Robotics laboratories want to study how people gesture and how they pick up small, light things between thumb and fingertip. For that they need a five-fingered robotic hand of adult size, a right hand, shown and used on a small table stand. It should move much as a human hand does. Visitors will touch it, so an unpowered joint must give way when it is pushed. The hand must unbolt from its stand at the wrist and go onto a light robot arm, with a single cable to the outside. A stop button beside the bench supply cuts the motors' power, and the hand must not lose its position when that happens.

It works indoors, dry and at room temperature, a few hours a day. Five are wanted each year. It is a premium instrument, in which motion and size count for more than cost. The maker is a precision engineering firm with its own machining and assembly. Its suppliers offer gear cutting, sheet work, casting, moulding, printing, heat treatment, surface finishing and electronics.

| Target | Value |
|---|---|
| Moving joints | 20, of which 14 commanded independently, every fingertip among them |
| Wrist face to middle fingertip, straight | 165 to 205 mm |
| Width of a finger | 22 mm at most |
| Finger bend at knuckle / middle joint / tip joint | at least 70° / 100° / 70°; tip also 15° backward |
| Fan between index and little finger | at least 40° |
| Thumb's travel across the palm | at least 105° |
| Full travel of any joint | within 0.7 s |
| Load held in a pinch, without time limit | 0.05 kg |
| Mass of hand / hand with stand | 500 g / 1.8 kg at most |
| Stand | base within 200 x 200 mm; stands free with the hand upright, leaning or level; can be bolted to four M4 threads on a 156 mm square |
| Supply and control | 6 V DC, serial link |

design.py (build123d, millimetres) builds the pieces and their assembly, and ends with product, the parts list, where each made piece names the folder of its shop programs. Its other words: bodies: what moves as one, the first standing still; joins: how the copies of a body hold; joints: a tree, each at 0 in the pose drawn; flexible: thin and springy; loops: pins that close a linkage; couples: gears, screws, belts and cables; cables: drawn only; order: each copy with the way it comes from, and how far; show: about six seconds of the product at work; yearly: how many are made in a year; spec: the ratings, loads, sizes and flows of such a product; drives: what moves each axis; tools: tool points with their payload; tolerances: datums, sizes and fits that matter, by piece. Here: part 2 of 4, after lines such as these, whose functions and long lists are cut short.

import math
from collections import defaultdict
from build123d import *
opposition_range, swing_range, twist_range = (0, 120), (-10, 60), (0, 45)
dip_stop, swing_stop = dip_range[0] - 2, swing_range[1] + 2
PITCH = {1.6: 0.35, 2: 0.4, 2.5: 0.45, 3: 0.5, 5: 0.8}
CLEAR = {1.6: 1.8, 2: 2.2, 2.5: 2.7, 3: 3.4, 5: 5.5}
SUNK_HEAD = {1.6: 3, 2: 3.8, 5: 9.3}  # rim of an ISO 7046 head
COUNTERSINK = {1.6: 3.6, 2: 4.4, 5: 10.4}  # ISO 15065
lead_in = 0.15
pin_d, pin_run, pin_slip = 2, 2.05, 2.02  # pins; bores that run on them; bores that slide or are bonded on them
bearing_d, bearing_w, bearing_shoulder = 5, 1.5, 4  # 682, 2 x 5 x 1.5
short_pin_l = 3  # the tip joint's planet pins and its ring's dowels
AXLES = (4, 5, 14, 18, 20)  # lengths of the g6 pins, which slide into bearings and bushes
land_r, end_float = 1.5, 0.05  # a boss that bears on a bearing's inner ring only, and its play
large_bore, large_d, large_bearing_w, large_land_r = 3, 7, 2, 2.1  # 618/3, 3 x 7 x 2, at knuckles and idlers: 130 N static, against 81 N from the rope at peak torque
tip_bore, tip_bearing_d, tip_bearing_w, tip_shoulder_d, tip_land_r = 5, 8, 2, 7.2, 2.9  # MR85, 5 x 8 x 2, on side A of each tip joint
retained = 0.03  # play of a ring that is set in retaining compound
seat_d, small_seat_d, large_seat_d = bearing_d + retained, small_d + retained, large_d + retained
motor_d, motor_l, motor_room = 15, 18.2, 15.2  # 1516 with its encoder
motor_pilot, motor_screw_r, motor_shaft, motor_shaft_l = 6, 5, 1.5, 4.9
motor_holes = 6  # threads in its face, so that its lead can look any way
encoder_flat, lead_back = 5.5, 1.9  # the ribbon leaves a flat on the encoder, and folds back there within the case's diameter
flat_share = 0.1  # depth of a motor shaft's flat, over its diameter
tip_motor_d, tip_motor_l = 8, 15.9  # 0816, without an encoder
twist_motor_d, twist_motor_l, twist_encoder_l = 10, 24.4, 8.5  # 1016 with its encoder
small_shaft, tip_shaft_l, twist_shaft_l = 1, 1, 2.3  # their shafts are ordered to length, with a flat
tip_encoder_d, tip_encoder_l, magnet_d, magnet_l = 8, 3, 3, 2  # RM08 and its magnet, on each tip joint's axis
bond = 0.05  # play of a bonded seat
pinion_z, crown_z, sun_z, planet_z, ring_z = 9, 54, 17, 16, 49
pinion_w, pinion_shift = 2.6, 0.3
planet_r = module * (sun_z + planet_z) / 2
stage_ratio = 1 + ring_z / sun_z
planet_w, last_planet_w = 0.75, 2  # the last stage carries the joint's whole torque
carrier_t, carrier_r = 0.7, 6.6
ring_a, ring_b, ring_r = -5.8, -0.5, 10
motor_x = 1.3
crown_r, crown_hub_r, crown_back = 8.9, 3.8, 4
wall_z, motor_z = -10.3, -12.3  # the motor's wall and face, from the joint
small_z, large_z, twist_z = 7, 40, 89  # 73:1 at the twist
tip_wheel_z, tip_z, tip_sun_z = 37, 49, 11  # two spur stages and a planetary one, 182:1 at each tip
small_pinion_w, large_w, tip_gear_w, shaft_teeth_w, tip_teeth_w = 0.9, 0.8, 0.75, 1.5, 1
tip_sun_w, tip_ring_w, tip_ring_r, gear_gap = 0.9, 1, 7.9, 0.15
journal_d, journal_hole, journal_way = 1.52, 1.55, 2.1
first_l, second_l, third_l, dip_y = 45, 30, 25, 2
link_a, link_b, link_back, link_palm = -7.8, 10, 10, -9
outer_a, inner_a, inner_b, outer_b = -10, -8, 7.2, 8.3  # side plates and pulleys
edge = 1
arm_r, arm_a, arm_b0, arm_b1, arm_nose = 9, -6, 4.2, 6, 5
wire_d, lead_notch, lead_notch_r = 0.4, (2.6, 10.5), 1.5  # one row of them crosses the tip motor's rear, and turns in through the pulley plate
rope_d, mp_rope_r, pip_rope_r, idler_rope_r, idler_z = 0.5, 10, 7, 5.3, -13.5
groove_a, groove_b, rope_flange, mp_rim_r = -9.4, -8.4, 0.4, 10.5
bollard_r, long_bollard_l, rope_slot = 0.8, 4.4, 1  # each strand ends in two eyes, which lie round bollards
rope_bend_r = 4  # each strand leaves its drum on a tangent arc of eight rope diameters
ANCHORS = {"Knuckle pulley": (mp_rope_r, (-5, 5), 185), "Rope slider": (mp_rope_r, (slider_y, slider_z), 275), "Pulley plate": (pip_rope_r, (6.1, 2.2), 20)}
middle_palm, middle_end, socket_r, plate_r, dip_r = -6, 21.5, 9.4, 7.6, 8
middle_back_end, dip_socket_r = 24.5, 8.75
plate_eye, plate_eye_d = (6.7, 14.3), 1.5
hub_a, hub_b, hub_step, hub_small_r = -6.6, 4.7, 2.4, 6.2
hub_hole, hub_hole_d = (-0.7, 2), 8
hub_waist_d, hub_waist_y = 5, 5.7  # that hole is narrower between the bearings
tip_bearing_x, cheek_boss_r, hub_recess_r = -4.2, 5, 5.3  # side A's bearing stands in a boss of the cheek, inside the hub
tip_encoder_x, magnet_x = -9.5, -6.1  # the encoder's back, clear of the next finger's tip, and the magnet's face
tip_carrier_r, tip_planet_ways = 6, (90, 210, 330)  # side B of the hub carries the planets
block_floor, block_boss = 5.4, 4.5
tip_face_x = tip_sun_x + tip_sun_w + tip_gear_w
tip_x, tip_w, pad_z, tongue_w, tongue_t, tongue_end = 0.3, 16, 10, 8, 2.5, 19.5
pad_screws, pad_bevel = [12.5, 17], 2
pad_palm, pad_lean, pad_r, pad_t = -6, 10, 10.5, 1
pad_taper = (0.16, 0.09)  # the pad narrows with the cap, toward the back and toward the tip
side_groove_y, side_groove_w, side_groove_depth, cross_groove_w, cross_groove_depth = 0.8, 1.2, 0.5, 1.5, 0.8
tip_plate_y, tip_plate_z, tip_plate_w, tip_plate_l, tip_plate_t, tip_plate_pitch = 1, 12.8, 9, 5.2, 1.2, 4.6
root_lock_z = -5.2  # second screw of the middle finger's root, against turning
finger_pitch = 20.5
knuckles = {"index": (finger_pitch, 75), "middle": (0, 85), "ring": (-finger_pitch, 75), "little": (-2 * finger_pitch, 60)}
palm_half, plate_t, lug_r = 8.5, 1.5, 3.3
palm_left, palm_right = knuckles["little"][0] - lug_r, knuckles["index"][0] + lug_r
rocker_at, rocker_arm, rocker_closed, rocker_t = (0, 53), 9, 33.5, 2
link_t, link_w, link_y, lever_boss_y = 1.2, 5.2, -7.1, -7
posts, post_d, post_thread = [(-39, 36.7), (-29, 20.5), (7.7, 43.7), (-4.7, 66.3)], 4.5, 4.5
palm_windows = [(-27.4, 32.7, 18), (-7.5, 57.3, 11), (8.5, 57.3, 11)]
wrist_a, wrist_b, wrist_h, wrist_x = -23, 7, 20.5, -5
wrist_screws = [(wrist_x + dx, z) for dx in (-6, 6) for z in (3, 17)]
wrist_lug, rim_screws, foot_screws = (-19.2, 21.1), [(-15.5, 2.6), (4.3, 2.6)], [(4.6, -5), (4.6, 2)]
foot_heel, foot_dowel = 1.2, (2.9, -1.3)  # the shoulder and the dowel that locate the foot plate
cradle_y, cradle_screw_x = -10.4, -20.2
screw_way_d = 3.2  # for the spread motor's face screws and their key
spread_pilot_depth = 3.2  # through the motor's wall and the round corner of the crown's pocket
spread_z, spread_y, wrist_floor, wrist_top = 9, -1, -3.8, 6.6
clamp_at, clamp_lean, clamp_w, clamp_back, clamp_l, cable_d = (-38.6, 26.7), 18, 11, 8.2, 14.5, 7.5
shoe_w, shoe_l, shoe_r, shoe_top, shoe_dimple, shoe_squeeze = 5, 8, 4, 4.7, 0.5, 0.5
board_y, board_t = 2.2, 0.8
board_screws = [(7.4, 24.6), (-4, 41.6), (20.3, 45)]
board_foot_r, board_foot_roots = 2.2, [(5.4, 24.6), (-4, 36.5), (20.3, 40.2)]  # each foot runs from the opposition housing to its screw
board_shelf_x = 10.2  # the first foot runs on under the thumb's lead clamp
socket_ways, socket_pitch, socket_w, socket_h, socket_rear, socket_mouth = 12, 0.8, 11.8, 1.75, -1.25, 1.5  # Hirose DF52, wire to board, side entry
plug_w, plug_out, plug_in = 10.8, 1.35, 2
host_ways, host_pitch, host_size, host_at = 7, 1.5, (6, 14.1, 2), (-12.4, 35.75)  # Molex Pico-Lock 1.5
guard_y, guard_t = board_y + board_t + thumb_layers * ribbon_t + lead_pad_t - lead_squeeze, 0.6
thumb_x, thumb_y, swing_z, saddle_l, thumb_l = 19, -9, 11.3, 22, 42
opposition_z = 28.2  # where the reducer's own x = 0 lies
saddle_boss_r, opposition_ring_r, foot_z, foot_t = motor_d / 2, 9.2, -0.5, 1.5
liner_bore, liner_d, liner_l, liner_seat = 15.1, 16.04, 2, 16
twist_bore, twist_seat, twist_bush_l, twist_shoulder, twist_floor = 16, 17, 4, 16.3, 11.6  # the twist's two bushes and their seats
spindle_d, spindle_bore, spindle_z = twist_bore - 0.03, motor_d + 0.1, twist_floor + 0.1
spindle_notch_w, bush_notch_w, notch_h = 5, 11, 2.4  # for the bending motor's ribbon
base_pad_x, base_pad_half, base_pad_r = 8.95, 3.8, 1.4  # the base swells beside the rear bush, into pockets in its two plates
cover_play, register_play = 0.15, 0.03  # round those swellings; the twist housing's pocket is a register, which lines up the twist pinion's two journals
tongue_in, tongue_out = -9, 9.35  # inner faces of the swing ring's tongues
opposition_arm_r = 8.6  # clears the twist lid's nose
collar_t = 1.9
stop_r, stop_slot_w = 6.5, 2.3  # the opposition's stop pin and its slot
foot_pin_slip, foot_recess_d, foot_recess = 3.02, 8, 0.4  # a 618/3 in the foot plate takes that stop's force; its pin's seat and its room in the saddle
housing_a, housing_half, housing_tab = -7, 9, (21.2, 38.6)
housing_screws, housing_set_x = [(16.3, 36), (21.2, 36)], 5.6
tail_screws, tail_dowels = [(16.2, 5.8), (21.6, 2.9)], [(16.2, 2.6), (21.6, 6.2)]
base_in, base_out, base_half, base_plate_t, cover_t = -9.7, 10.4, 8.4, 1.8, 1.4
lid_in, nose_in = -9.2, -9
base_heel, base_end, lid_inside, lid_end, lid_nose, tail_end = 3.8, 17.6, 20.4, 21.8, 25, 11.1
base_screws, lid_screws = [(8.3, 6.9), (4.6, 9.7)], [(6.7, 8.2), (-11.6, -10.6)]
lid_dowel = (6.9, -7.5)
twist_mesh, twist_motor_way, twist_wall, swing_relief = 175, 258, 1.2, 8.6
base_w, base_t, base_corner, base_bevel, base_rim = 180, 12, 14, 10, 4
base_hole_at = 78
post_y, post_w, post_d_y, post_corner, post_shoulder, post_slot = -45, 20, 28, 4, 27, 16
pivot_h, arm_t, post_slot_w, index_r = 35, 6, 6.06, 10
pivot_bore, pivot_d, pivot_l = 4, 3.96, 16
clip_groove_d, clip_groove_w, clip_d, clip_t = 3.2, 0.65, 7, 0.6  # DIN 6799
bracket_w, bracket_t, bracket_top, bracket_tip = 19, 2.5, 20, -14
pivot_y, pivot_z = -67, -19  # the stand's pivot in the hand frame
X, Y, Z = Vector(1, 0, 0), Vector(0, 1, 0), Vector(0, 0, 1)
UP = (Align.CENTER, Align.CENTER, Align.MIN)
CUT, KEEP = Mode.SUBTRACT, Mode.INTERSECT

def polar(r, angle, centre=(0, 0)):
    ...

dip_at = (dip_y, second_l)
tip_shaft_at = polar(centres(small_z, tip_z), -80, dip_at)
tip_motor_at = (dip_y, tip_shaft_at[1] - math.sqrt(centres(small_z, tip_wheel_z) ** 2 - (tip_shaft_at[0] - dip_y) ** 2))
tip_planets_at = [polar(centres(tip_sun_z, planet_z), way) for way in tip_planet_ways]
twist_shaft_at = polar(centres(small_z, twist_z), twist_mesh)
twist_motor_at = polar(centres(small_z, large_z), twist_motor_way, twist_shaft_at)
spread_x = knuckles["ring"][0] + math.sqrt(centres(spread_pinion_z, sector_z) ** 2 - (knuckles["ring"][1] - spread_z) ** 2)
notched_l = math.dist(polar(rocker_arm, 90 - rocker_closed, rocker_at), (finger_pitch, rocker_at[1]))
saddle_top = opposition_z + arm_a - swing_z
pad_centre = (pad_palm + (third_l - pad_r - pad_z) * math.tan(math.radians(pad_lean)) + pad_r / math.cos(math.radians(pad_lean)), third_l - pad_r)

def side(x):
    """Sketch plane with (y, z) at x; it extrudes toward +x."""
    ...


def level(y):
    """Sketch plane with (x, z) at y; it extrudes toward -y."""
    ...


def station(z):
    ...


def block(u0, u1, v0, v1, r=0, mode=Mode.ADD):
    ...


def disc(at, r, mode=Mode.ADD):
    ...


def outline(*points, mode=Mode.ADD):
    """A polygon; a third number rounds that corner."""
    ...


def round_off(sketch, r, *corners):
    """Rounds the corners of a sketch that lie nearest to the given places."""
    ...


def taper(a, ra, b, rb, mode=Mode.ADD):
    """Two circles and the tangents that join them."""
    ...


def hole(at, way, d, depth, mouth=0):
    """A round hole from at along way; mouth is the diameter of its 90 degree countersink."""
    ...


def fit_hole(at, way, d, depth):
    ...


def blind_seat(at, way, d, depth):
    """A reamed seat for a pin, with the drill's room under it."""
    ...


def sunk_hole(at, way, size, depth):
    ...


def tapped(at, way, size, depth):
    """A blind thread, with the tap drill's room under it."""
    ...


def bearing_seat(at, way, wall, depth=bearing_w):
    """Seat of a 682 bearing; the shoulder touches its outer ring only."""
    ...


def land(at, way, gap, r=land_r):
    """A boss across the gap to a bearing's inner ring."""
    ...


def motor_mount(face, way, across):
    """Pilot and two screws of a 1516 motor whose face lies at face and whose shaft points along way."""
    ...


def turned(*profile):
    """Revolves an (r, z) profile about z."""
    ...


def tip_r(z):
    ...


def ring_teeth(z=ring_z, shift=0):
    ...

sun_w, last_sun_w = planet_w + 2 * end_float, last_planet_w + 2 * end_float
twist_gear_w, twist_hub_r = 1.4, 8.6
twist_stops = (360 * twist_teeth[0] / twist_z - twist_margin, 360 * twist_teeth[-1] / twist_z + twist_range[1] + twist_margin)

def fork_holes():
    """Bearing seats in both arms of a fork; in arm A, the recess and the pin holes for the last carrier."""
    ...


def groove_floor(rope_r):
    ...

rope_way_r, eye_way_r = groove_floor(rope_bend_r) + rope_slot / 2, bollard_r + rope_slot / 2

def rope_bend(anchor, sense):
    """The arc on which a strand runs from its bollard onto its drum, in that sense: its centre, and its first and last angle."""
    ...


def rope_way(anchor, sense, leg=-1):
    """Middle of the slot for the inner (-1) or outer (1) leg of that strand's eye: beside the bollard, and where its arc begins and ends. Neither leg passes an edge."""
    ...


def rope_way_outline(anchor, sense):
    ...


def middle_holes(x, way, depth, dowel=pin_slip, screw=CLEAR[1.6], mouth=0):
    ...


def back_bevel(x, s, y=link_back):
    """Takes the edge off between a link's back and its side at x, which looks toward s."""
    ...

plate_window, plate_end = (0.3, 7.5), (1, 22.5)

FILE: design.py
def make_pulley_plate():
    """Outer plate on side A, with the drum that drives the knuckle's rope. Both strands' eyes lie round one long bollard beside the drum's flat.
    The tip motor's rear and the tip encoder lie sunk in its windows"""
    _, bollard, way = ANCHORS["Pulley plate"]
    with BuildPart() as p:
        with BuildSketch(side(outer_a)):
            Circle(plate_r)
            taper((plate_end[0], 2), 7, plate_end, 7)
        extrude(amount=inner_a - outer_a)
        with BuildSketch(side(groove_a)):
            block(-12, 12, -12, 5)
            Circle(pip_rope_r + 2.4)
            Circle(groove_floor(pip_rope_r), mode=CUT)
            for sense in (-1, 1):
                centre, _, onto = rope_bend("Pulley plate", sense)
                start, bend, end = rope_way("Pulley plate", sense)
                rope_way_outline("Pulley plate", sense)
                outline(start, bend, polar(rope_way_r, (way + onto) / 2, centre), end, polar(arm_r, (way + onto) / 2), polar(rope_bend_r, way, start))
            with Locations(bollard):
                SlotOverall(long_bollard_l, 2 * bollard_r, way + 90, mode=CUT)
        extrude(amount=inner_a - groove_a, mode=CUT)
        hole((outer_a, *plate_window), X, 9, groove_a - outer_a)
        with BuildSketch(side(groove_a)):
            disc(plate_window, 4.5)
            Circle(pip_rope_r, mode=CUT)
        extrude(amount=inner_a - groove_a, mode=CUT)
        hole((outer_a, *plate_end), X, 9, inner_a - outer_a)
        middle_holes(outer_a, X, inner_a - outer_a, mouth=COUNTERSINK[1.6])
        for at, d in ((tip_motor_at, tip_motor_d + 0.2), (dip_at, tip_encoder_d + 0.4), (lead_notch, 2 * lead_notch_r)):
            hole((outer_a, *at), X, d, inner_a - outer_a)
        land((inner_a, 0, 0), X, link_a - inner_a)
        fit_hole((outer_a, 0, 0), X, pin_slip, link_a - outer_a)
    return p.part


def make_side_plate():
    """Cover on side B, over the tip gears, whose first stage runs in its recess. It carries the tip joint's pin."""
    t = outer_b - inner_b
    with BuildPart() as p:
        with BuildSketch(side(inner_b)):
            Circle(plate_r)
            taper((1, 2), 7, dip_at, dip_r - 0.1)
            disc(plate_window, 4.5, CUT)
            disc((-1.2, 23.6), 3, CUT)
        extrude(amount=t)
        with BuildSketch(side(inner_b)):
            disc(tip_shaft_at, tip_r(tip_wheel_z) + 0.25)
            disc(tip_motor_at, tip_r(small_z) + 0.4)
        extrude(amount=tip_face_x + large_w + 2 * gear_gap - inner_b, mode=CUT)
        middle_holes(outer_b, -X, t, mouth=COUNTERSINK[1.6])
        hole((outer_b, *tip_shaft_at), -X, journal_hole, t)
        hole((outer_b, *plate_eye), -X, plate_eye_d, t)
        land((inner_b, *dip_at), -X, inner_b - tip_face_x, large_land_r)
        for x, at in ((inner_b, (0, 0)), (tip_face_x + end_float, dip_at)):
            fit_hole((x, *at), X, pin_slip, outer_b - x)
    return p.part


washer_r, washer_t = 7.4, 0.3


def make_thrust_washer():
    """Spaces the side plate from the joint's bearing, and keeps the slack loop of the tip motor's wires in its gap."""
    r = pin_run / 2
    with BuildPart() as p:
        turned((r, arm_b1), (land_r, arm_b1), (land_r, inner_b - washer_t), (washer_r, inner_b - washer_t), (washer_r, inner_b), (r, inner_b))
    return p.part


def make_distal_link():
    """Hub of the tip joint, with a shoulder and a tongue for the cap. Its heel lands flat on the middle block's nose.
    Side A has a sunk trunnion with the encoder's magnet in it; side B has a bearing and the pins of three planets."""
    shoulder, lean = dip_r + 0.2, math.radians(-dip_stop)
    heel = [(y, (middle_back_end - second_l) / math.cos(lean) + y * math.tan(lean)) for y in (dip_r, 3.6)]
    with BuildPart() as p:
        for x0, x1, r in ((hub_a, hub_step, dip_r), (hub_step, block_boss - gear_gap, hub_small_r)):
            with BuildSketch(side(x0)):
                Circle(r)
                block(pad_palm, dip_r, 0, shoulder)
                outline((0, 0), (dip_r, 0), *heel)
            extrude(amount=x1 - x0)
        with BuildSketch(side(tip_x - tip_w / 2)):
            block(pad_palm, dip_r, shoulder, pad_z)
        extrude(amount=tip_w)
        with BuildSketch(level(dip_r)):
            outline((tip_x - tongue_w / 2, pad_z), (tip_x + tongue_w / 2, pad_z), (tip_x + tongue_w / 2, tongue_end, 2), (tip_x - tongue_w / 2, tongue_end, 2))
        extrude(amount=tongue_t)
        with BuildSketch(side(hub_step)):
            Circle(tip_carrier_r)
        extrude(amount=hub_b - hub_step)
        hole((hub_hole[0], dip_r, hub_hole[1]), -Y, hub_waist_d, 2 * dip_r)
        for s in (-1, 1):
            hole((hub_hole[0], s * hub_waist_y, hub_hole[1]), s * Y, hub_hole_d, dip_r)
        for r, floor in (((tip_bore - retained) / 2, tip_bearing_x), (tip_land_r, tip_bearing_x + gear_gap)):
            with BuildSketch(side(hub_a)):
                Circle(hub_recess_r)
                Circle(r, mode=CUT)
            extrude(amount=floor - hub_a, mode=CUT)
        hole((hub_a, 0, 0), X, 2 * hub_recess_r, magnet_x - hub_a)
        fit_hole((magnet_x, 0, 0), X, magnet_d + bond, magnet_l)
        bearing_seat((hub_b, 0, 0), -X, hub_b - hub_hole[0])
        for at in tip_planets_at:
            blind_seat((hub_b, *at), -X, pin_d, short_pin_l - planet_w - end_float)
        for z in pad_screws:
            sunk_hole((tip_x, dip_r, z), -Y, 1.6, tongue_t)
    return p.part


cap_a, cap_flank = tip_x - tip_w / 2, [(tip_w / 2, 15), (5.2, third_l)]
tip_plate_screws = [(tip_plate_y + s * tip_plate_pitch / 2, tip_plate_z) for s in (-1, 1)]
side_groove = [(tip_x - half + side_groove_depth, z) for half, z in cap_flank]


def pad_plan():
    """Corners of the tip cap, seen from the back."""
    half = [(tip_w / 2, pad_z), (*cap_flank[0], 12), (*cap_flank[1], 3.5)]
    return [(tip_x + p[0], *p[1:]) for p in half] + [(tip_x - p[0], *p[1:]) for p in half[::-1]]


pad_flat = (pad_centre[1] - pad_z) / math.cos(math.radians(pad_lean)) + (pad_r - pad_t) * math.tan(math.radians(pad_lean))


def pad_line(r):
    """Root, start, middle and end of the pad's curve, in the layer of radius r."""
    start = polar(r, 180 - pad_lean, pad_centre)
    return polar(pad_flat, 270 - pad_lean, start), start, polar(r, 135, pad_centre), polar(r, 90, pad_centre)


def pad_half_width(y, z):
    return tip_w / 2 - pad_taper[0] * (y - pad_palm) - pad_taper[1] * (z - pad_z)


def make_tip_cap():
    """The grooves on its back and on side A are for the lead of a touch sensor, which the tip plate clamps."""
    root, start, middle, end = pad_line(pad_r - pad_t)
    with BuildPart() as p:
        with BuildSketch(level(dip_r)):
            outline(*pad_plan())
        extrude(amount=dip_r - pad_palm)
        rim = p.faces().sort_by(Axis.Y)[-1].edges().filter_by(lambda e: e.center().Z > pad_z + 0.1)
        chamfer(rim, pad_bevel)
        with BuildSketch(side(tip_x - tip_w)):
            with BuildLine():
                Polyline(end, (dip_r, end[1]), (dip_r, pad_z), root, start)
                ThreePointArc(start, middle, end)
            make_face()
        extrude(amount=2 * tip_w, mode=KEEP)
        with BuildSketch(level(dip_r)):
            block(tip_x - tongue_w / 2 - 0.05, tip_x + tongue_w / 2 + 0.05, 0, tongue_end + 0.1, 2)
        extrude(amount=tongue_t, mode=CUT)
        with BuildSketch(level(dip_r)):
            with Locations((tip_x, tip_plate_z)):
                Rectangle(tip_w, cross_groove_w)
        extrude(amount=cross_groove_depth, mode=CUT)
        with BuildSketch(level(side_groove_y + side_groove_w / 2)):
            outline(*side_groove, *((cap_a - 1, z) for _, z in side_groove[::-1]))
        extrude(amount=side_groove_w, mode=CUT)
        with BuildSketch(side(cap_a)):
            block(tip_plate_y - tip_plate_w / 2 - 0.1, tip_plate_y + tip_plate_w / 2 + 0.1, 0, tip_plate_z + tip_plate_l / 2 + 0.1, 1.2)
        extrude(amount=tip_plate_t, mode=CUT)
        for z in pad_screws:
            tapped((tip_x, dip_r - tongue_t, z), -Y, 1.6, 6)
        for y, z in tip_plate_screws:
            tapped((cap_a + tip_plate_t, y, z), X, 1.6, 3.4)
    return p.part


def make_tip_pad():
    """Rubber sheet, bonded round the cap's palm side and tip."""
    outer, inner = pad_line(pad_r), pad_line(pad_r - pad_t)
    with BuildPart() as p:
        with BuildSketch(side(cap_a)):
            with BuildLine():
                Polyline(outer[1], outer[0], inner[0], inner[1])
                ThreePointArc(*inner[1:])
                Line(inner[3], outer[3])
                ThreePointArc(*outer[1:])
            make_face()
        extrude(amount=tip_w)
        for s in (-1, 1):
            split(bisect_by=Plane(origin=(tip_x + s * pad_half_width(*outer[0]), *outer[0]), z_dir=(s, *pad_taper)), keep=Keep.BOTTOM)
    return p.part


def make_tip_plate():
    """Its x and y are the distal link's y and z."""
    with BuildPart() as p:
        with BuildSketch():
            RectangleRounded(tip_plate_w, tip_plate_l, 1.2)
        extrude(amount=tip_plate_t)
        for s in (-1, 1):
            sunk_hole((s * tip_plate_pitch / 2, 0, 0), Z, 1.6, tip_plate_t)
    return p.part


# ---------------------------------------------------------------- thumb


def make_saddle():
    """Between opposition and swing, about the swing axis: it holds the swing motor, and its boss runs in the collar and carries the opposition's last planets.
    The horns on its arms stop the swing."""
    axis = (motor_x, -saddle_l)
    half, floor = link_b - motor_x, link_back - foot_recess
    bend = 90 - swing_stop
    at_stop = lambda y, z: polar(y, bend, polar(z, bend + 90))
    with BuildPart() as p:
        with BuildSketch(level(link_back)):
            block(link_a, link_b, -saddle_l, wall_z)
            disc(((link_a + link_b) / 2, -saddle_l), (link_b - link_a) / 2)
        extrude(amount=link_back - link_palm)
        with BuildSketch(level(link_palm)):
            disc(axis, saddle_boss_r)
        extrude(amount=saddle_top + link_palm)
        for x0, x1 in ((link_a, arm_a), (arm_b0, arm_b1)):
            with BuildSketch(side(x0)):
                Circle(arm_r)
                outline((link_palm, wall_z), (link_back, wall_z), (link_back, 3.4, 6), at_stop(base_out, base_heel), at_stop(7, base_heel), (link_palm, 0))
                disc(at_stop(8.3, base_heel + 1.45), 1.5, CUT)
            extrude(amount=x1 - x0)
        hole((motor_x, 0, motor_z), -Z, motor_room, saddle_l + half)
        hole((link_a, 0, -saddle_l - 9.4), X, 12, link_b - link_a)  # blunts the bore's mouth
        fork_holes()
        hole((motor_x, floor, -saddle_l), Y, foot_recess_d, foot_recess)
        land((motor_x, floor, -saddle_l), Y, swing_z - foot_z - large_bearing_w - floor, large_land_r)
        hole((motor_x, swing_z, -saddle_l), -Y, foot_pin_slip, 4)
        fit_hole((motor_x, link_back, stop_r - saddle_l), -Y, pin_slip, 3)
        for u, v in (axis, *(polar(planet_r, 120 * k + 90, axis) for k in range(3))):
            fit_hole((u, -saddle_top, v), Y, pin_slip, saddle_top - 4)
    return p.part


def make_liner():
    """Thin PTFE bush round the saddle's boss."""
    bore, r = liner_bore / 2, liner_d / 2
    with BuildPart() as p:
        turned((bore, 0), (r - lead_in, 0), (r, lead_in), (r, liner_l), (bore, liner_l))
    return p.part


def ribbon_notch(width):
    """Through the wall of a sleeve on +x, from its end at z = 0."""
    with BuildSketch() as notch:
        block(0, twist_seat, -width / 2, width / 2)
    extrude(notch.sketch, notch_h, mode=CUT)


spindle_l = thumb_l + motor_z - spindle_z


def make_twist_spindle():
    """Steel sleeve, bonded in the thumb frame: it carries the thumb in the twist bushes, and the bending motor hangs free inside it."""
    bore, r = spindle_bore / 2, spindle_d / 2
    with BuildPart() as p:
        turned((bore, 0), (r - lead_in, 0), (r, lead_in), (r, spindle_l - lead_in), (r - lead_in, spindle_l), (bore, spindle_l))
        ribbon_notch(spindle_notch_w)
    return p.part


def make_twist_bush():
    """One is bonded in the thumb base, where the ribbon swings in its notch, and one in the twist lid. Both cure on one mandrel, with the lid screwed down, and so lie in line."""
    bore, r = twist_bore / 2, (twist_seat - bond) / 2
    with BuildPart() as p:
        turned((bore, 0), (r - lead_in, 0), (r, lead_in), (r, twist_bush_l), (bore, twist_bush_l))
        ribbon_notch(bush_notch_w)
    return p.part


def make_swing_ring():
    """Internal gear of the swing joint; its two tongues lie in the thumb base's grooves."""
    with BuildPart() as p:
        with BuildSketch(side(ring_a)):
            Circle(ring_r)
            outline((0, 0), (-6, 8), (base_in, tail_end + 0.9), (base_in, base_end), (tongue_in, base_end), (tongue_in, tail_end, 1.6), (tongue_out, tail_end, 1.6), (tongue_out, base_end), (base_out, base_end), (base_out, 1), (9.7, -2))
            outline(*ring_teeth(), mode=CUT)
        extrude(amount=ring_b - ring_a)
        for y, z in base_screws:
            hole((ring_a, y, z), X, CLEAR[1.6], ring_b - ring_a)
    return p.part


lead_window_h, lead_window_depth = 2.9, 8.6


def base_pad(play=0):
    """Side outline of the base's swellings, or of their pockets."""
    half, low, r = base_pad_half + play, tail_end - play, base_pad_r + play
    outline((-half, base_end), (-half, low, r), (half, low, r), (half, base_end))


def base_pad_pocket(s, play):
    with BuildSketch(side(0)) as pocket:
        base_pad(play)
    extrude(pocket.sketch, s * (base_pad_x + end_float), mode=CUT)

def make_thumb_base():
    """First half of the base link: it holds the rear twist bush, and the bending motor's lead swings in its window."""
    lean = -swing_range[0]
    touch = polar(socket_r, 90 - lean)
    with BuildPart() as p:
        with BuildSketch(side(-base_half)):
            block(base_in, base_out, base_heel, base_end)
            Circle(socket_r, mode=CUT)
            outline((0, 0), touch, polar(20, 180 - lean, touch), (-20, 0), mode=CUT)
        extrude(amount=2 * base_half)
        with BuildSketch(side(0)):
            base_pad()
        extrude(amount=base_pad_x, both=True)
        with BuildSketch(side(ring_a - 0.03)):
            block(-12, 14, 0, 20)
            block(tongue_in + end_float, tongue_out - end_float, tail_end + 1.7, 20, mode=CUT)
        extrude(amount=ring_b - ring_a + 0.06, mode=CUT)
        hole((0, 0, base_end), -Z, motor_room, base_end - tail_end)
        hole((0, 0, base_end), -Z, twist_seat, base_end - twist_floor)
        blind_seat((*lid_dowel, base_end), -Z, pin_d, 1.5)
        with BuildSketch(level(base_out)):
            block(-0.6, base_half + 2, tail_end, tail_end + lead_window_h, 1.4)
        extrude(amount=lead_window_depth, mode=CUT)
        for y, z in base_screws:
            hole((-base_half, y, z), X, CLEAR[1.6], 2 * base_half)
        hole((*lid_screws[0], base_end), -Z, 1.6, base_end - tail_end - lead_window_h)
    return p.part


def base_plate_outline():
    Circle(plate_r)
    outline((-5, 5), (-7.2, 10), (base_in, 12), (base_in, base_end), (base_out, base_end), (base_out, 1.5, 5), polar(plate_r, -35))


def make_base_cover():
    with BuildPart() as p:
        with BuildSketch(side(base_half)):
            base_plate_outline()
        extrude(amount=cover_t)
        back_bevel(base_half + cover_t, 1, base_out)
        base_pad_pocket(1, cover_play)
        land((base_half, 0, 0), -X, base_half - arm_b1)
        fit_hole((arm_b1 + end_float, 0, 0), X, pin_slip, base_half + cover_t - arm_b1)
        for y, z in base_screws:
            sunk_hole((base_half + cover_t, y, z), -X, 1.6, cover_t)
    return p.part


twist_face_z = base_end - twist_wall
bulge_x, bulge_in, bulge_z, bulge_step = -22, -12.8, 1.8, 11.5


def bulge_outline(x, palm):
    outline((x, base_out), (-base_half - base_plate_t, base_out), (bulge_x, 7, 6.5), (bulge_x, bulge_in, 6.5), (-base_half - 1, bulge_in, 2), (-base_half - 1, palm), (x, palm))


def make_twist_housing():
    """Plate on side A of the thumb base, with the bulge that holds the twist motor by its can; the encoder stands free behind it."""
    outer = -base_half - base_plate_t
    with BuildPart() as p:
        with BuildSketch(side(outer)):
            base_plate_outline()
        extrude(amount=base_plate_t)
        with BuildSketch(station(bulge_z)):
            (x, y), r = twist_motor_at, twist_motor_d / 2 + 0.8
            outline((outer, y + r), (x - r, y + r, r - 0.01), (x - r, y - r, r - 0.01), (outer, y - r))
        extrude(amount=bulge_step - bulge_z)
        with BuildSketch(station(bulge_step)):
            bulge_outline(-base_half, base_in)
        extrude(amount=base_end - bulge_step)
        base_pad_pocket(-1, register_play)
        hole((*twist_motor_at, bulge_z), Z, twist_motor_d + retained, twist_face_z - bulge_z)
        hole((*twist_motor_at, twist_face_z), Z, 3.4, twist_wall)
        hole((*twist_shaft_at, base_end), -Z, journal_hole, base_end - bulge_step)
        tapped((*lid_screws[1], base_end), -Z, 1.6, 4.4)
        land((-base_half, 0, 0), X, base_half + link_a)
        fit_hole((link_a - end_float, 0, 0), -X, pin_slip, link_a - outer)
        for y, z in base_screws:
            hole((-base_half, y, z), -X, 1.6, base_plate_t)
    return p.part


def make_twist_lid():
    """Closes the twist gears in, and holds the front twist bush in its nose; two walls of its pocket are the twist's stops."""
    with BuildPart() as p:
        with BuildSketch(station(base_end)):
            bulge_outline(base_half + cover_t, lid_in)
        extrude(amount=lid_end - base_end)
        with BuildSketch(station(lid_end)) as nose:
            block(-base_half - edge, base_half + cover_t, nose_in, base_out)
            round_off(nose, -nose_in, (-base_half, nose_in))
        extrude(amount=lid_nose - lid_end)
        back_bevel(base_half + cover_t, 1, base_out)
        with BuildSketch(station(base_end)):
            Circle(twist_hub_r + gear_gap)
            outline((0, 0), polar(17, twist_stops[0]), (-26, 14), (-26, -8.2), (-11.2, -8.2), (-8.6, -11.3), (-8.6, -14), (-4.5, -14), (-4.5, -10), polar(10.5, twist_stops[1]))
            disc(twist_shaft_at, tip_r(large_z) + 0.25)
        extrude(amount=lid_inside - base_end, mode=CUT)
        hole((0, 0, lid_nose), -Z, twist_shoulder, lid_nose - lid_inside)
        hole((0, 0, lid_nose), -Z, twist_seat, twist_bush_l - 0.1)  # the bush's end is the thrust face
        blind_seat((*lid_dowel, base_end), Z, pin_slip, 2)
        hole((*twist_shaft_at, lid_end), -Z, journal_hole, lid_end - lid_inside)
        for at, z in zip(lid_screws, (lid_nose, lid_end)):
            sunk_hole((*at, z), -Z, 1.6, z - base_end)
    return p.part


tail_a, tail_b = 14, palm_right
opposition_motor_z = opposition_z + motor_x
board_feet = [(board_foot_roots[0], (board_shelf_x, board_screws[0][1])), (board_foot_roots[2], board_screws[2])]


def opposition_outline():
    """A ring about the opposition's axis, with the tail that two screws and two dowels fix to the housing."""
    Circle(opposition_ring_r)
    block(tail_a - thumb_x, tail_b - thumb_x, 0, palm_half - 0.5 - thumb_y)
    for spots, d in ((tail_screws, CLEAR[1.6]), (tail_dowels, pin_slip)):
        for x, y in spots:
            disc((x - thumb_x, y - thumb_y), d / 2, CUT)


def make_opposition_ring():
    """Fixed internal gear of the opposition joint."""
    with BuildPart() as p:
        with BuildSketch(station(ring_a)):
            opposition_outline()
            outline(*ring_teeth(), mode=CUT)
        extrude(amount=ring_b - ring_a)
    return p.part


def make_collar():
    """Under the opposition ring: its liner takes the thumb's load at the saddle, so that the pin through the reducer carries the suns only."""
    with BuildPart() as p:
        with BuildSketch():
            opposition_outline()
        extrude(amount=collar_t)
        hole((0, 0, 0), Z, liner_seat, collar_t)
        for x, y in tail_screws:
            sunk_hole((x - thumb_x, y - thumb_y, 0), Z, 1.6, collar_t)
    return p.part


def make_opposition_housing():
    """Across the heel of the palm: motor seat, the arm with the upper bearing, and the block between the plates."""
    wall, under, over, top = thumb_x + wall_z, opposition_z + arm_b0, opposition_z + arm_b1, 41.2
    y0, y1, z0, z1 = thumb_y - housing_half, thumb_y + housing_half, opposition_motor_z - housing_half, opposition_motor_z + housing_half
    with BuildPart() as p:
        with BuildSketch(side(housing_a)):
            outline((y1, z0), (y1, z1), (y0 + 3, z1), (y0, z1 - 3), (y0, z0 + 3), (y0 + 3, z0))
        extrude(amount=wall - housing_a)
        with BuildSketch(station(under)):
            disc((thumb_x, thumb_y), opposition_arm_r)
            outline((wall, y0), (thumb_x, thumb_y - opposition_arm_r), (thumb_x, y1), (wall, y1))
            block(tail_a, tail_b, thumb_y, palm_half)
        extrude(amount=over - under)
        with BuildSketch(side(tail_a)):
            block(1, palm_half, opposition_z + ring_b, top)
        extrude(amount=tail_b - tail_a)
        with BuildSketch(station(over)):
            tab = board_screws[2][0] - board_foot_r
            outline((tab, -palm_half), (tail_b, -palm_half), (tail_b, 2), (tail_a, 2), (tail_a, 1), (tab, 1, 3.2))
        extrude(amount=top - over)
        with BuildSketch(level(board_y)):
            for start, end in board_feet:
                taper(start, board_foot_r, end, board_foot_r)
        extrude(amount=board_y - y1 + 1)
        with BuildSketch(level(y1)):
            taper(board_foot_roots[1], board_foot_r, board_screws[1], board_foot_r)
        extrude(amount=2)
        with BuildSketch(level(board_y)):
            disc(board_screws[1], 2)
        extrude(amount=board_y - y1)
        for x, z in board_screws:
            hole((x, board_y, z), -Y, 1.6, board_y - y1 + 2)
        hole((housing_a, thumb_y, opposition_motor_z), X, motor_room, thumb_x + motor_z - housing_a)
        motor_mount((thumb_x + motor_z, thumb_y, opposition_motor_z), X, Y)
        hole((thumb_x, thumb_y, under), Z, bearing_shoulder, over - under)
        fit_hole((thumb_x, thumb_y, under), Z, seat_d, bearing_w)
        tapped((housing_tab[0], -palm_half, housing_tab[1]), Y, 2, 4)
        for x, z in housing_screws:
            tapped((x, palm_half, z), -Y, 2, 4)
        for x, y in tail_screws:
            tapped((x, y, opposition_z + ring_b), Z, 1.6, 5.3)
        for x, y in tail_dowels:
            blind_seat((x, y, opposition_z + ring_b), Z, pin_d, 2.8)
        hole((housing_set_x, y0, opposition_motor_z), Y, 1.6, 2)
    return p.part


def make_foot_plate():
    """Under the wrist block: the lower bearing of the opposition axis, and the slot whose ends are its stops."""
    axis = (thumb_x, thumb_y)
    with BuildPart() as p:
        with BuildSketch(station(foot_z)):
            for screw in foot_screws:
                taper(screw, 2.7, axis, stop_r + 2.2)
            block(foot_heel, wrist_b, foot_screws[0][1] - 3, foot_screws[1][1] + 3, 2.4)
            SlotArc(CenterArc(axis, stop_r, -opposition_range[1], opposition_range[1] - opposition_range[0], mode=Mode.PRIVATE), stop_slot_w, mode=CUT)
        extrude(amount=foot_t)
        fit_hole((thumb_x, thumb_y, foot_z), Z, large_seat_d, foot_t)
        hole((*foot_dowel, foot_z), Z, pin_slip, foot_t)
        for x, y in foot_screws:
            sunk_hole((x, y, foot_z), Z, 2, foot_t)
    return p.part


# ---------------------------------------------------------------- palm


def plate_corners():
    """The edge that both plates share, from the index finger's lug round to the little finger's."""
    r = lug_r - 0.01
    (ix, iz), (mx, mz), (rx, rz), (lx, lz) = knuckles.values()
    return [(palm_right, iz + lug_r, r), (ix - lug_r + 0.2, iz + lug_r, 2.9), (ix - 4.6, 67.2, 4.2), (mx + 5.6, 67.2, 4.2), (mx + 3.1, mz + lug_r, 3.2), (mx - 3.1, mz + lug_r, 3.2),
            (mx - 5.6, 69.6, 2.5), (mx - 10.2, 66.4, 4.2), (rx + 4.4, 68.2, 3), (rx + 3.1, rz + lug_r, 3.2), (rx - 3.1, rz + lug_r, 3.2), (rx - 5.6, 51.8, 4.5), (lx + 4.6, 51.8, 4.2), (lx + 3.1, lz + lug_r, 3), (palm_left, lz + lug_r, r)]


def plate_holes(y, way):
    """What both plates have: bearing seats, the middle root's screw, the posts and the cable clamp's pivot."""
    for x, z in (knuckles["index"], knuckles["ring"], knuckles["little"], rocker_at):
        fit_hole((x, y, z), way, seat_d, plate_t)
    for x, z in (knuckles["middle"], *posts, clamp_at):
        sunk_hole((x, y, z), way, 2, plate_t)


def make_palm_plate():
    y = -palm_half - plate_t
    with BuildPart() as p:
        with BuildSketch(level(-palm_half)):
            outline(*plate_corners(), (palm_left, 17.3, 10), (-15.7, 17.3, 3), (-15.7, 40, 7), (18.6, 40, 1.6), (18.6, 35.6, 2.4), (palm_right, 35.6, 2.4))
            for x, z, d in palm_windows:
                disc((x, z), d / 2, CUT)
        extrude(amount=plate_t)
        plate_holes(y, Y)
        for x, z in (wrist_lug, housing_tab):
            sunk_hole((x, y, z), Y, 2, plate_t)
    return p.part


root_lock = (knuckles["middle"][0], knuckles["middle"][1] + root_lock_z)
back_windows = [(-27.4, 33.5, 15), (-9, 24.5, 15), (7.5, 27, 12), (-27, 46.5, 6.5), (-13, 57.5, 11), (12.5, 58, 11), (wrist_x - 5, 4.7, 2), (wrist_x + 5, 4.7, 2)]


def make_back_plate():
    y = palm_half + plate_t
    with BuildPart() as p:
        with BuildSketch(level(y)):
            outline(*plate_corners(), (palm_left, 21, 6), (-19, 0, 4), (wrist_b, 0, 2), (wrist_b + 2, 14, 6), (palm_right, 28, 6))
            for x, z, d in back_windows:
                disc((x, z), d / 2, CUT)
        extrude(amount=plate_t)
        plate_holes(y, -Y)
        fit_hole((spread_x, y, spread_z), -Y, small_seat_d, plate_t)
        for x, z in (*rim_screws, *housing_screws, root_lock):
            sunk_hole((x, y, z), -Y, 2, plate_t)
    return p.part


def make_post():
    r, h = post_d / 2, 2 * palm_half
    with BuildPart() as p:
        turned((0, 0), (r - lead_in, 0), (r, lead_in), (r, h - lead_in), (r - lead_in, h), (0, h))
        tapped((0, 0, 0), Z, 2, post_thread)
        tapped((0, 0, h), -Z, 2, post_thread)
    return p.part


spread_motor_screws = [(spread_x + wall_z, spread_y, spread_z + s * motor_screw_r) for s in (-1, 1)]


def make_wrist_block():
    """Takes the stand's bracket, and holds the spread motor and its crown gear."""
    face = spread_x + motor_z
    with BuildPart() as p:
        with BuildSketch(level(wrist_top)):
            outline((wrist_a, 2), (wrist_a + 2, 0), (wrist_b, 0), (wrist_b, wrist_h), (wrist_lug[0] + 2.6, wrist_h, 2.2), (wrist_lug[0] + 2.6, wrist_lug[1] + 2.6, 0.9), (wrist_a, wrist_lug[1] + 2.6, 1.5))
        extrude(amount=wrist_top + palm_half)
        with BuildSketch(level(palm_half)):
            block(face, wrist_b, 0, 5.5)
        extrude(amount=palm_half - wrist_top)
        with BuildSketch(level(-palm_half)):
            outline((wrist_a, 2), (wrist_a + 2, 0), (wrist_x - bracket_w / 2 - 0.3, 0), (wrist_x - bracket_w / 2 - 0.3, 17), (wrist_a, 17))
        extrude(amount=-cradle_y - palm_half)
        with BuildSketch(level(palm_half)):
            disc((spread_x, spread_z), crown_r + 0.3)
            block(spread_x + wall_z, spread_x, 5.6, spread_z + 7, 2.2)
            block(spread_x - 4, spread_x + 4, -2, 2)
        extrude(amount=palm_half - wrist_floor, mode=CUT)
        with BuildSketch(station(0)):
            block(foot_heel, wrist_b + 5, -12, foot_screws[1][1] + 3.2, 2.2)
        extrude(amount=foot_z + foot_t, mode=CUT)
        with BuildSketch(side(wrist_a)):
            disc((spread_y, spread_z), (motor_d + bond) / 2)
            block(0, 12, spread_z - 4.5, spread_z + 4.5)
        extrude(amount=face - wrist_a, mode=CUT)
        hole((face, spread_y, spread_z), X, motor_pilot + bond, spread_pilot_depth)
        for at in spread_motor_screws:
            hole(at, -X, CLEAR[1.6], wall_z - motor_z)
            hole(at, X, screw_way_d, wrist_b - at[0])
        hole((cradle_screw_x, cradle_y, spread_z), Y, 1.6, 3)
        hole((*foot_dowel, foot_z + foot_t), Z, pin_d, 2.5)
        bearing_seat((spread_x, wrist_floor, spread_z), -Y, wrist_floor + palm_half)
        for x, z in wrist_screws:
            tapped((x, -palm_half, z), Y, 2.5, wrist_floor + palm_half + 2 * PITCH[2.5])
        tapped((wrist_lug[0], -palm_half, wrist_lug[1]), Y, 2, 4)
        for x, z in rim_screws:
            tapped((x, palm_half, z), -Y, 2, 4)
        for x, y in foot_screws:
            tapped((x, y, foot_z + foot_t), Z, 2, 4)
    return p.part


def make_spread_link(length=finger_pitch, notched=False):
    with BuildPart() as p:
        with BuildSketch():
            taper((0, 0), link_w / 2, (length, 0), link_w / 2)
            if notched:
                disc((5.8, -4.6), 3.2, CUT)
        extrude(amount=link_t)
        for x in (0, length):
            hole((x, 0, 0), Z, pin_run, link_t)
    return p.part


def make_notched_link():
    return make_spread_link(notched_l, notched=True)


def make_rocker():
    with BuildPart() as p:
        with BuildSketch():
            taper((-rocker_arm, 0), link_w / 2, (rocker_arm, 0), link_w / 2)
        extrude(amount=rocker_t)
        for x in (-rocker_arm, 0, rocker_arm):
            fit_hole((x, 0, rocker_t), -Z, pin_d, rocker_t)
    return p.part


clamp_screw_z, shoe_face = shoe_l / 2 + 0.4 - clamp_l, cable_d / 2 - shoe_squeeze


def make_cable_clamp():
    """A set screw presses the shoe on the cable's jacket; the host plug's contacts are latched in once the cable is through."""
    half = clamp_w / 2
    with BuildPart() as p:
        with BuildSketch(level(clamp_back)):
            outline((-half, -clamp_l), (half, -clamp_l), (half, 2.6, 2), (-half, 2.6, 2))
        extrude(amount=half + clamp_back)
        with BuildSketch(level(palm_half)):
            Circle(2.6)
        extrude(amount=2 * palm_half)
        hole((0, 0, -clamp_l), Z, cable_d + 0.1, clamp_l + 2.6, cable_d + 0.7)
        with BuildSketch(station(-clamp_l)):
            block(-shoe_w / 2 - 0.5, shoe_w / 2 + 0.5, 0, shoe_top + shoe_squeeze + 0.4, 1.45)
        extrude(amount=shoe_l + 0.5, mode=CUT)
        hole((0, palm_half, 0), -Y, 2, 2 * palm_half)
        hole((0, clamp_back, clamp_screw_z), -Y, 3, clamp_back)
    return p.part


def make_cable_shoe():
    """Spreads the set screw's force over the jacket."""
    with BuildPart() as p:
        with BuildSketch():
            block(-shoe_w / 2, shoe_w / 2, 0, shoe_top)
            disc((0, shoe_face - shoe_r), shoe_r, CUT)
        extrude(amount=shoe_l / 2, both=True)
        hole((0, shoe_top, 0), -Y, 3.1, shoe_dimple)
    return p.part


def board_corners():
    return [(-16.2, 21.5, 1), (13.4, 21.5, 1), (13.4, 41.8, 1), (23.3, 41.8, 1), (23.3, 58, 1), (15.5, 58, 1), (11.4, 62.4, 1), (-1.4, 62.4, 1), (-2.8, 63.6, 1),
            (-9, 63.6, 1), (-10.8, 60, 1), (-10.8, 45.5, 1), (-16.2, 45.5, 1)]


def make_driver_board():
    """Its x and y are the hand's x and z."""
    with BuildPart() as p:
        with BuildSketch():
            outline(*board_corners())
            disc(posts[2], post_d / 2 + 0.5, CUT)
            disc(rocker_at, 1.6, CUT)
            for at in board_screws:
                disc(at, CLEAR[1.6] / 2, CUT)
        extrude(amount=board_t)
    return p.part


def make_plug_guard():
    """A roof on the board's three screws: it keeps plugs and leads off the sector gear, and its pad clamps the thumb's leads beside its lowest leg."""
    with BuildPart() as p:
        with BuildSketch(level(guard_y + guard_t)):
            outline((-16, 22, 2), (13.6, 22, 1), (13.6, 42.4, 1.7), (23, 42.4, 2), (23, 56.5, 2), (-10.8, 56.5, 2), (-10.8, 45.5, 1.7), (-16, 45.5, 2))
            disc(posts[2], post_d / 2 + 0.5, CUT)
            disc(rocker_at, 1.6, CUT)
        extrude(amount=guard_t)
        with BuildSketch(level(guard_y)):
            for at in board_screws:
                disc(at, board_foot_r)
        extrude(amount=guard_y - board_y - board_t)
        for x, z in board_screws:
            sunk_hole((x, guard_y + guard_t, z), -Y, 1.6, guard_y)
    return p.part


# ---------------------------------------------------------------- stand


def octagon(width, depth, corner):
    w, d = width / 2, depth / 2
    outline((corner - w, -d), (w - corner, -d), (w, corner - d), (w, d - corner), (w - corner, d), (corner - w, d), (-w, d - corner), (-w, corner - d))


base_top_corner = base_corner - base_bevel * (2 - math.sqrt(2))


def make_base_plate():
    with BuildPart() as p:
        with BuildSketch():
            octagon(base_w, base_w, base_corner)
        extrude(amount=base_rim)
        with BuildSketch(station(base_rim)):
            octagon(base_w, base_w, base_corner)
        with BuildSketch(station(base_t)):
            octagon(base_w - 2 * base_bevel, base_w - 2 * base_bevel, base_top_corner)
        loft(ruled=True)
        for sx in (-1, 1):
            for sy in (-1, 1):
                hole((sx * base_hole_at, sy * base_hole_at, base_t), -Z, 8.5, base_t - base_rim + 0.5)
                hole((sx * base_hole_at, sy * base_hole_at, 0), Z, 4.5, base_t)
        sunk_hole((0, post_y, 0), Z, 5, base_t)
    return p.part


cheek_half = post_w / 2 - post_corner


def make_stand_post():
    """A clevis with three index holes for the arm's tilt."""
    r = post_d_y / 2
    with BuildPart() as p:
        with BuildSketch():
            octagon(post_w, post_d_y, post_corner)
        extrude(amount=post_shoulder)
        with BuildSketch(side(-cheek_half)):
            block(-r, r, post_shoulder, pivot_h)
            disc((0, pivot_h), r)
        extrude(amount=2 * cheek_half)
        with BuildSketch(side(-post_slot_w / 2)):
            block(-r, r, post_slot, pivot_h + r)
        extrude(amount=post_slot_w, mode=CUT)
        hole((-cheek_half, 0, pivot_h), X, pivot_bore, 2 * cheek_half)
        for angle in (90, 135, 180):
            hole((-cheek_half, *polar(index_r, angle, (0, pivot_h))), X, 3.1, cheek_half)
        tapped((0, 0, 0), Z, 5, 10)
    return p.part


clip_at = cheek_half + 0.05


def make_pivot_pin():
    """Grooved at both ends for an E-clip."""
    r, end, floor, outer = pivot_d / 2, pivot_l / 2, clip_groove_d / 2, clip_at + clip_groove_w
    half = [(r, clip_at), (floor, clip_at), (floor, outer), (r, outer), (r, end - 0.3), (r - 0.3, end), (0, end)]
    with BuildPart() as p:
        turned(*half, *((x, -z) for x, z in half[::-1]))
    return p.part


def make_stand_arm():
    """In the hand frame, about the bracket's middle: the disc in the post, the arm and the wrist bracket."""
    face = -palm_half - bracket_t
    with BuildPart() as p:
        with BuildSketch(side(-arm_t / 2)) as arm:
            disc((pivot_y, pivot_z), post_d_y / 2)
            outline(polar(post_d_y / 2, 96, (pivot_y, pivot_z)), (-28, -1), (face, -1, 3.2), (face, 3), (face + 1, 3), (face + 1, bracket_tip), (-28, bracket_tip), (pivot_y, pivot_z))
            round_off(arm, 3.2, (pivot_y + post_d_y / 2, pivot_z + 2))
        extrude(amount=arm_t)
        with BuildSketch(level(-palm_half)):
            w = bracket_w / 2
            outline((-w, bracket_top, 2), (-w, 0), (-arm_t / 2, bracket_tip), (arm_t / 2, bracket_tip), (w, 0), (w, bracket_top, 2))
        extrude(amount=bracket_t)
        for x, z in wrist_screws:
            hole((x - wrist_x, face, z), Y, CLEAR[2.5], bracket_t)
        hole((-arm_t / 2, pivot_y, pivot_z), X, pivot_bore, arm_t)
        hole((-arm_t / 2, pivot_y, pivot_z + index_r), X, 3, arm_t)
    return p.part


# ---------------------------------------------------------------- bought parts


motor_threads = [polar(motor_screw_r, 90 + 360 * k / motor_holes) for k in range(motor_holes)]


def make_motor(d, length, pilot=0, rear=None):
    """Case of a coreless motor, with its encoder or end cap behind the seam; the face is at z = 0, and a main motor's lead leaves toward -y."""
    r, seam = d / 2, (rear or 0.2 * length) - length
    with BuildPart() as p:
        turned((0, -length), (r - 0.3, -length), (r, 0.3 - length), (r, seam - 0.2), (r - 0.2, seam), (r, seam + 0.2), (r, -0.2), (r - 0.2, 0), (0, 0))
        if pilot:
            Cylinder(pilot / 2, 1, align=UP)
            for at in motor_threads:
                hole((*at, 0), -Z, 1.6, 2.6)
            with BuildSketch(station(-length)):
                block(-r, r, -r, -encoder_flat)
            extrude(amount=seam - 0.3 + length, mode=CUT)
        hole((0, 0, 1), -Z, (motor_shaft if pilot else small_shaft) + 0.06, 7)
    return p.part


def make_motor_shaft(d, length, flat_from=1):
    with BuildPart() as p:
        with Locations((0, 0, -5.9)):
            Cylinder(d / 2, length + 5.9, align=UP)
        with BuildSketch(station(flat_from)):
            block(d / 2 - flat_share * d, d, -d, d)
        extrude(amount=length, mode=CUT)
    return p.part


def make_plain_ring(inner, outer, width):
    with BuildPart() as p:
        with BuildSketch():
            Circle(outer / 2)
            Circle(inner / 2, mode=CUT)
        extrude(amount=width)
    return p.part


def make_bearing_ring(face, parting, width):
    """One ring of a ball bearing, from its seat to where the rings part."""
    r, middle, ball = parting / 2, width / 2, width / 4
    with BuildPart() as p:
        turned((face / 2, 0), (r, 0), (r, middle - ball), (r + ball, middle), (r, middle + ball), (r, width), (face / 2, width))
    return p.part


def make_dowel(length, d=pin_d):
    r, c = d / 2, d / 10
    with BuildPart() as p:
        turned((0, 0), (r - c, 0), (r, c), (r, length - c), (r - c, length), (0, length))
    return p.part


def make_e_clip():
    """Open toward +x."""
    with BuildPart() as p:
        with BuildSketch():
            Circle(clip_d / 2)
            Circle(clip_groove_d / 2, mode=CUT)
            block(0, clip_d, -1.35, 1.35, mode=CUT)
        extrude(amount=clip_t)
    return p.part


def cross_recess(size, z):
    with BuildSketch(station(z)) as cross:
        Rectangle(size, size / 4)
        Rectangle(size / 4, size)
    extrude(cross.sketch, -0.35 * size, mode=CUT)


def socket(across, z, depth):
    with BuildSketch(station(z)) as key:
        RegularPolygon(across / 2, 6, major_radius=False)
    extrude(key.sketch, -depth, mode=CUT)


def shank(size, length):
    return (size / 2, 0.12 * size - length), (0.38 * size, -length), (0, -length)


def make_sunk_screw(size, length):
    rim, cone = SUNK_HEAD[size] / 2, COUNTERSINK[size] / 2
    with BuildPart() as p:
        turned((0, 0), (rim, 0), (rim, rim - cone), (size / 2, size / 2 - cone), *shank(size, length))
        cross_recess(size, 0)
    return p.part


def make_headed_screw(size, length, head, height, key, crown=0.1):
    """Cap or button head; key is the socket's size."""
    with BuildPart() as p:
        turned((0, height), (head / 2 - crown, height), (head / 2, max(height - crown, 0.33)), (head / 2, 0), (size / 2, 0), *shank(size, length))
        socket(key, height, 0.55 * height)
    return p.part


def make_set_screw(size, length):
    with BuildPart() as p:
        turned((0, 0), (size / 2, 0), *shank(size, length))
        socket(size / 2, 0, 0.4 * size)
    return p.part


def plug_tongue(grip):
    """Across the plug."""
    half = socket_ways * socket_pitch / 2
    block(-half, half, 0.25, 1.5)
    block(-half - 0.5 - grip, half + 0.5 + grip, 0.9, 1.5)


def make_socket():
    """Its mouth is toward +x."""
    with BuildPart() as p:
        with BuildSketch():
            block(socket_rear, socket_mouth, -socket_w / 2, socket_w / 2)
        extrude(amount=socket_h)
        with BuildSketch(side(socket_mouth)):
            plug_tongue(0)
        extrude(amount=-plug_in - 0.1, mode=CUT)
    return p.part


def make_plug():
    """Housing for two motors' twelve wires. Their contacts are crimped on and latched in once the leads are threaded."""
    with BuildPart() as p:
        with BuildSketch(side(socket_mouth)):
            block(-plug_w / 2, plug_w / 2, 0.15, socket_h)
        extrude(amount=plug_out)
        with BuildSketch(side(socket_mouth)):
            plug_tongue(0.02)
        extrude(amount=-plug_in)
    return p.part


def make_host_socket():
    """Its mouth is toward -x."""
    with BuildPart() as p:
        Box(*host_size, align=UP)
        with BuildSketch(station(0.4)):
            host_tongue(-host_size[0])
        extrude(amount=1.3, mode=CUT)
    return p.part


def host_tongue(start, grip=0):
    """One corner is cut away as a key."""
    half = host_ways * host_pitch / 2 + 0.5
    outline((start, -half - grip), (1.5, -half - grip), (1.5, half - 1), (0.5, half - 1), (0.5, half + grip), (start, half + grip))


def make_host_plug():
    with BuildPart() as p:
        with BuildSketch(station(0.4)):
            host_tongue(-host_size[0] / 2 - 2, 0.02)
        extrude(amount=1.3)
    return p.part


def make_puck(d, length):
    with BuildPart() as p:
        Cylinder(d / 2, length, align=UP)
    return p.part


def make_index_screw():
    """DIN 464 knurled thumb screw, M3."""
    with BuildPart() as p:
        turned((0, 7.5), (5.7, 7.5), (6, 7.2), (6, 5.3), (5.7, 5), (3, 5), (3, 0), (1.5, 0), *shank(3, 8))
    return p.part


# ---------------------------------------------------------------- where everything goes

places, bodies = defaultdict(list), defaultdict(list, frame=[])
joins, joints, couples, loops, drives, tools, cables = [], [], [], [], [], [], []
HAND = Pos(-wrist_x, post_y - pivot_y, base_t + pivot_h - pivot_z)
ALONG_X, ALONG_Y, FLAT = Location(Plane.YZ), Rot(-90, 0, 0), Location(Plane.XZ)


def put(piece, place, body):
    """Places one copy on a body and returns its name."""
    places[piece].append(place)
    bodies[body].append(name := f"{piece}-{len(places[piece])}")
    return name


def point(frame, at=(0, 0, 0)):
    return [round(v, 4) for v in (frame * Pos(*at)).position]


def heading(frame, way):
    return [round(v, 6) for v in (frame * Pos(*way)).position - frame.position]


def facing(frame, at, way):
    return frame * Location(Plane(origin=at, z_dir=way))


def on_x(frame, x=0, at=(0, 0), angle=0):
    """A round piece whose axis runs along the link's x."""
    return frame * Pos(x, *at) * ALONG_X * Rot(0, 0, angle)


def bent(frame, length, angle, offset=0):
    return frame * Pos(0, offset, length) * Rot(angle, 0, 0)


def meshing(teeth, angle, way, other):
    """Angle of the gear that meshes with a given one, and lies in that direction from it."""
    return way + 180 - (180 - teeth * (way - angle)) / other


def hinge(name, on, moves, frame, axis=X, at=(0, 0, 0), span=None, pose=0):
    joints.append({"name": name, "type": "hinge", "on": on, "moves": moves, "at": point(frame, at), "axis": heading(frame, axis)})
    if span:
        joints[-1]["range"] = [round(v - pose, 2) for v in span]


def couple(follows, drive, ratio, between, **more):
    couples.append({"follows": follows, "drive": drive, "ratio": ratio, "between": between, **more})


def step(names, frame=None, way=None, travel=25):
    names = [names] if isinstance(names, str) else list(names)
    return {"put": names, "from": heading(frame, way), "travel": travel} if frame else {"put": names}


def group(name, steps, frame, way, travel=30):
    return [{"group": name, "steps": steps}, step("@" + name, frame, way, travel)]


def screws(piece, frame, spots, out, body, travel=22):
    """Puts screws with their heads toward out, and returns the step that drives them."""
    return step([put(piece, facing(frame, at, out), body) for at in spots], frame, out, travel)


def ball_bearing(frame, at, way, seat, seat_body, shaft_body, kind="Bearing"):
    """Bonds a bearing into its seat; returns the inner ring and the step. It comes in along way."""
    place = facing(frame, at, way)
    outer, inner = put(f"{kind} outer ring", place, seat_body), put(f"{kind} inner ring", place, shaft_body)
    joins.append([outer, seat, "glue"])
    return inner, step([outer, inner], frame, -way, 4)


def fork_bush(frame, fork, body):
    """Bonds the bush into arm A of a fork, and returns the step."""
    name = put("Fork bush", facing(frame, (link_a + bearing_w, 0, 0), -X), body)
    joins.append([name, fork, "glue"])
    return step(name, frame, -X, 4)

def pin(length, frame, at, way, body, seat, travel=22, d=pin_d):
    """Sets a pin in its one seat, along way; at is its trailing end. Retaining compound goes into that seat only, never on the pin.
    It is wiped clean and has cured before the pin goes, dry, into any bush, planet or link."""
    name = put(f"Pin {d}x{length}", facing(frame, at, way), body)
    joins.append([name, seat, "glue" if length in AXLES else "press"])
    return name, step(name, frame, -way, travel)


def lead(d, finish, *spots):
    cables.append({"d": d, "finish": finish, "through": [[body, point(frame, at), heading(frame, way)] for body, frame, at, way in spots]})


# Continuous and stall torque in N m, and free speed in deg/s, of each motor at 6 V
MOTORS = {"Motor": (0.00059, 0.00155, 76800), "Tip motor": (0.00069, 0.00113, 81000), "Twist motor": (0.0009, 0.00208, 76800)}
PINION_AT = {"Motor": motor_shaft_l - pinion_w, "Tip motor": tip_shaft_l - small_pinion_w, "Twist motor": twist_shaft_l - small_pinion_w}
LEAD_TURNS = {"thumb MP": 120, "thumb swing": 240}  # motors that are turned on their face, for their leads
stage_efficiency = 0.92


def motor(kind, joint, body, face, angle, ratio, stages):
    """A motor with its pinion, whose shaft points along z of face. Returns case, pinion and the steps that join them."""
    rotor, main = f"{joint} rotor", kind == "Motor"
    turned_face = face * Rot(0, 0, angle)
    case, shaft = put(kind, face * Rot(0, 0, LEAD_TURNS.get(joint, 0)), body), put(f"{kind} shaft", turned_face, rotor)
    wheel = put("Motor pinion" if main else "Small pinion", turned_face * Pos(0, 0, PINION_AT[kind]), rotor)
    joins.append([wheel, shaft, "glue"])
    hinge(rotor, body, rotor, face, Z)
    continuous, stall, speed = MOTORS[kind]
    drives.append({"joint": joint, "by": [case, shaft], "rated": round(continuous * abs(ratio) * stage_efficiency**stages, 4), "peak": round(stall * abs(ratio), 3), "speed": round(speed / abs(ratio))})
    return case, wheel, [step([case, shaft]), step(wheel, face, Z, 4)]


def main_motor(joint, body, frame, crown, teeth, crown_angle, after, stages):
    """The 1516 motor of a crown stage; after is the ratio from the crown to the joint. Returns the steps that bring it to its wall."""
    face, ratio = frame * Pos(motor_x, 0, motor_z), teeth / pinion_z
    _, wheel, steps = motor("Motor", joint, body, face, ratio * (crown_angle - 270), ratio * after, stages)
    couple(f"{joint} rotor", f"{joint} crown", ratio, [wheel, crown])
    return group(f"{joint} motor", steps, frame, -Z)


def reducer(joint, body, frame, ring, ring_angle, pin_body, pin_angle, ring_turns):
    """Motor, crown and three planetary stages about x of frame. The joint turns either the ring or, backward, the last planets' pins.
    The gears are stacked in the ring, greased, on a slave pin as long as the stack, which the joint's own pin pushes out.
    Returns the steps that mount the motor, those that stack the gears, and the last planets."""
    ring_rate, rate = (1, 0) if ring_turns else (0, -1)
    holder, angle, x, stack, carrier = pin_body, pin_angle, ring_a, [], None
    for stage, planet, sun, width in ((3, "Last planet", "Last sun", last_sun_w), (2, "Planet", "Sun", sun_w), (1, "Planet", "First sun", sun_w)):
        planets, planet_rate = [], ring_z / planet_z * (ring_rate - rate)
        for k in range(3):
            way, name = angle + 120 * k, f"{joint} planet {stage}{'abc'[k]}"
            at = polar(planet_r, way)
            planets.append(put(planet, on_x(frame, x, at, way - ring_z / planet_z * (way - ring_angle)), name))
            hinge(name, holder, name, frame, at=(x + width / 2 - end_float, *at))
            if ring_turns or stage == 3:
                couple(name, joint, planet_rate, [planets[-1], ring], planet=True)
            else:
                couple(name, holder, planet_rate / rate, [planets[-1], ring], planet=True)
        angle += (stage_ratio - 1) * (angle - ring_angle) + 180 / sun_z
        rate += (stage_ratio - 1) * (rate - ring_rate)
        holder = f"{joint} carrier {stage - 1}" if stage > 1 else f"{joint} crown"
        sun, bush = put(sun, on_x(frame, x, angle=angle), holder), put(f"{sun} bush", on_x(frame, x), holder)
        carrier = put("Carrier", on_x(frame, x + width, angle=angle), holder) if stage > 1 else put("Crown gear", on_x(frame, angle=angle), holder)
        joins.extend([sun, other, "press"] for other in (carrier, bush))
        hinge(holder, body, holder, frame, at=(x + width, 0, 0))
        couple(holder, name, rate / planet_rate, [sun, planets[-1]], planet=True)
        pair = [step(carrier), step(sun, frame, -X, 6), step(bush, frame, X, 7)]
        if stage == 3:
            last_planets = planets
        else:
            stack.insert(0, step(planets, frame, -X, 4))
        stack = [*(group(holder, pair, frame, -X, 4) if stage > 1 else pair), *stack]
        x += width + carrier_t + end_float
    shim = put("Shim", on_x(frame, crown_back), holder)
    fixed = screws("Sunk screw M1.6x4", frame, [(motor_x, s * motor_screw_r, wall_z) for s in (-1, 1)], Z, body)
    return [*main_motor(joint, body, frame, carrier, crown_z, angle, rate, 4), fixed], [*stack, step(ring, frame, -X, 8), step(shim, frame, X, 3)], last_planets
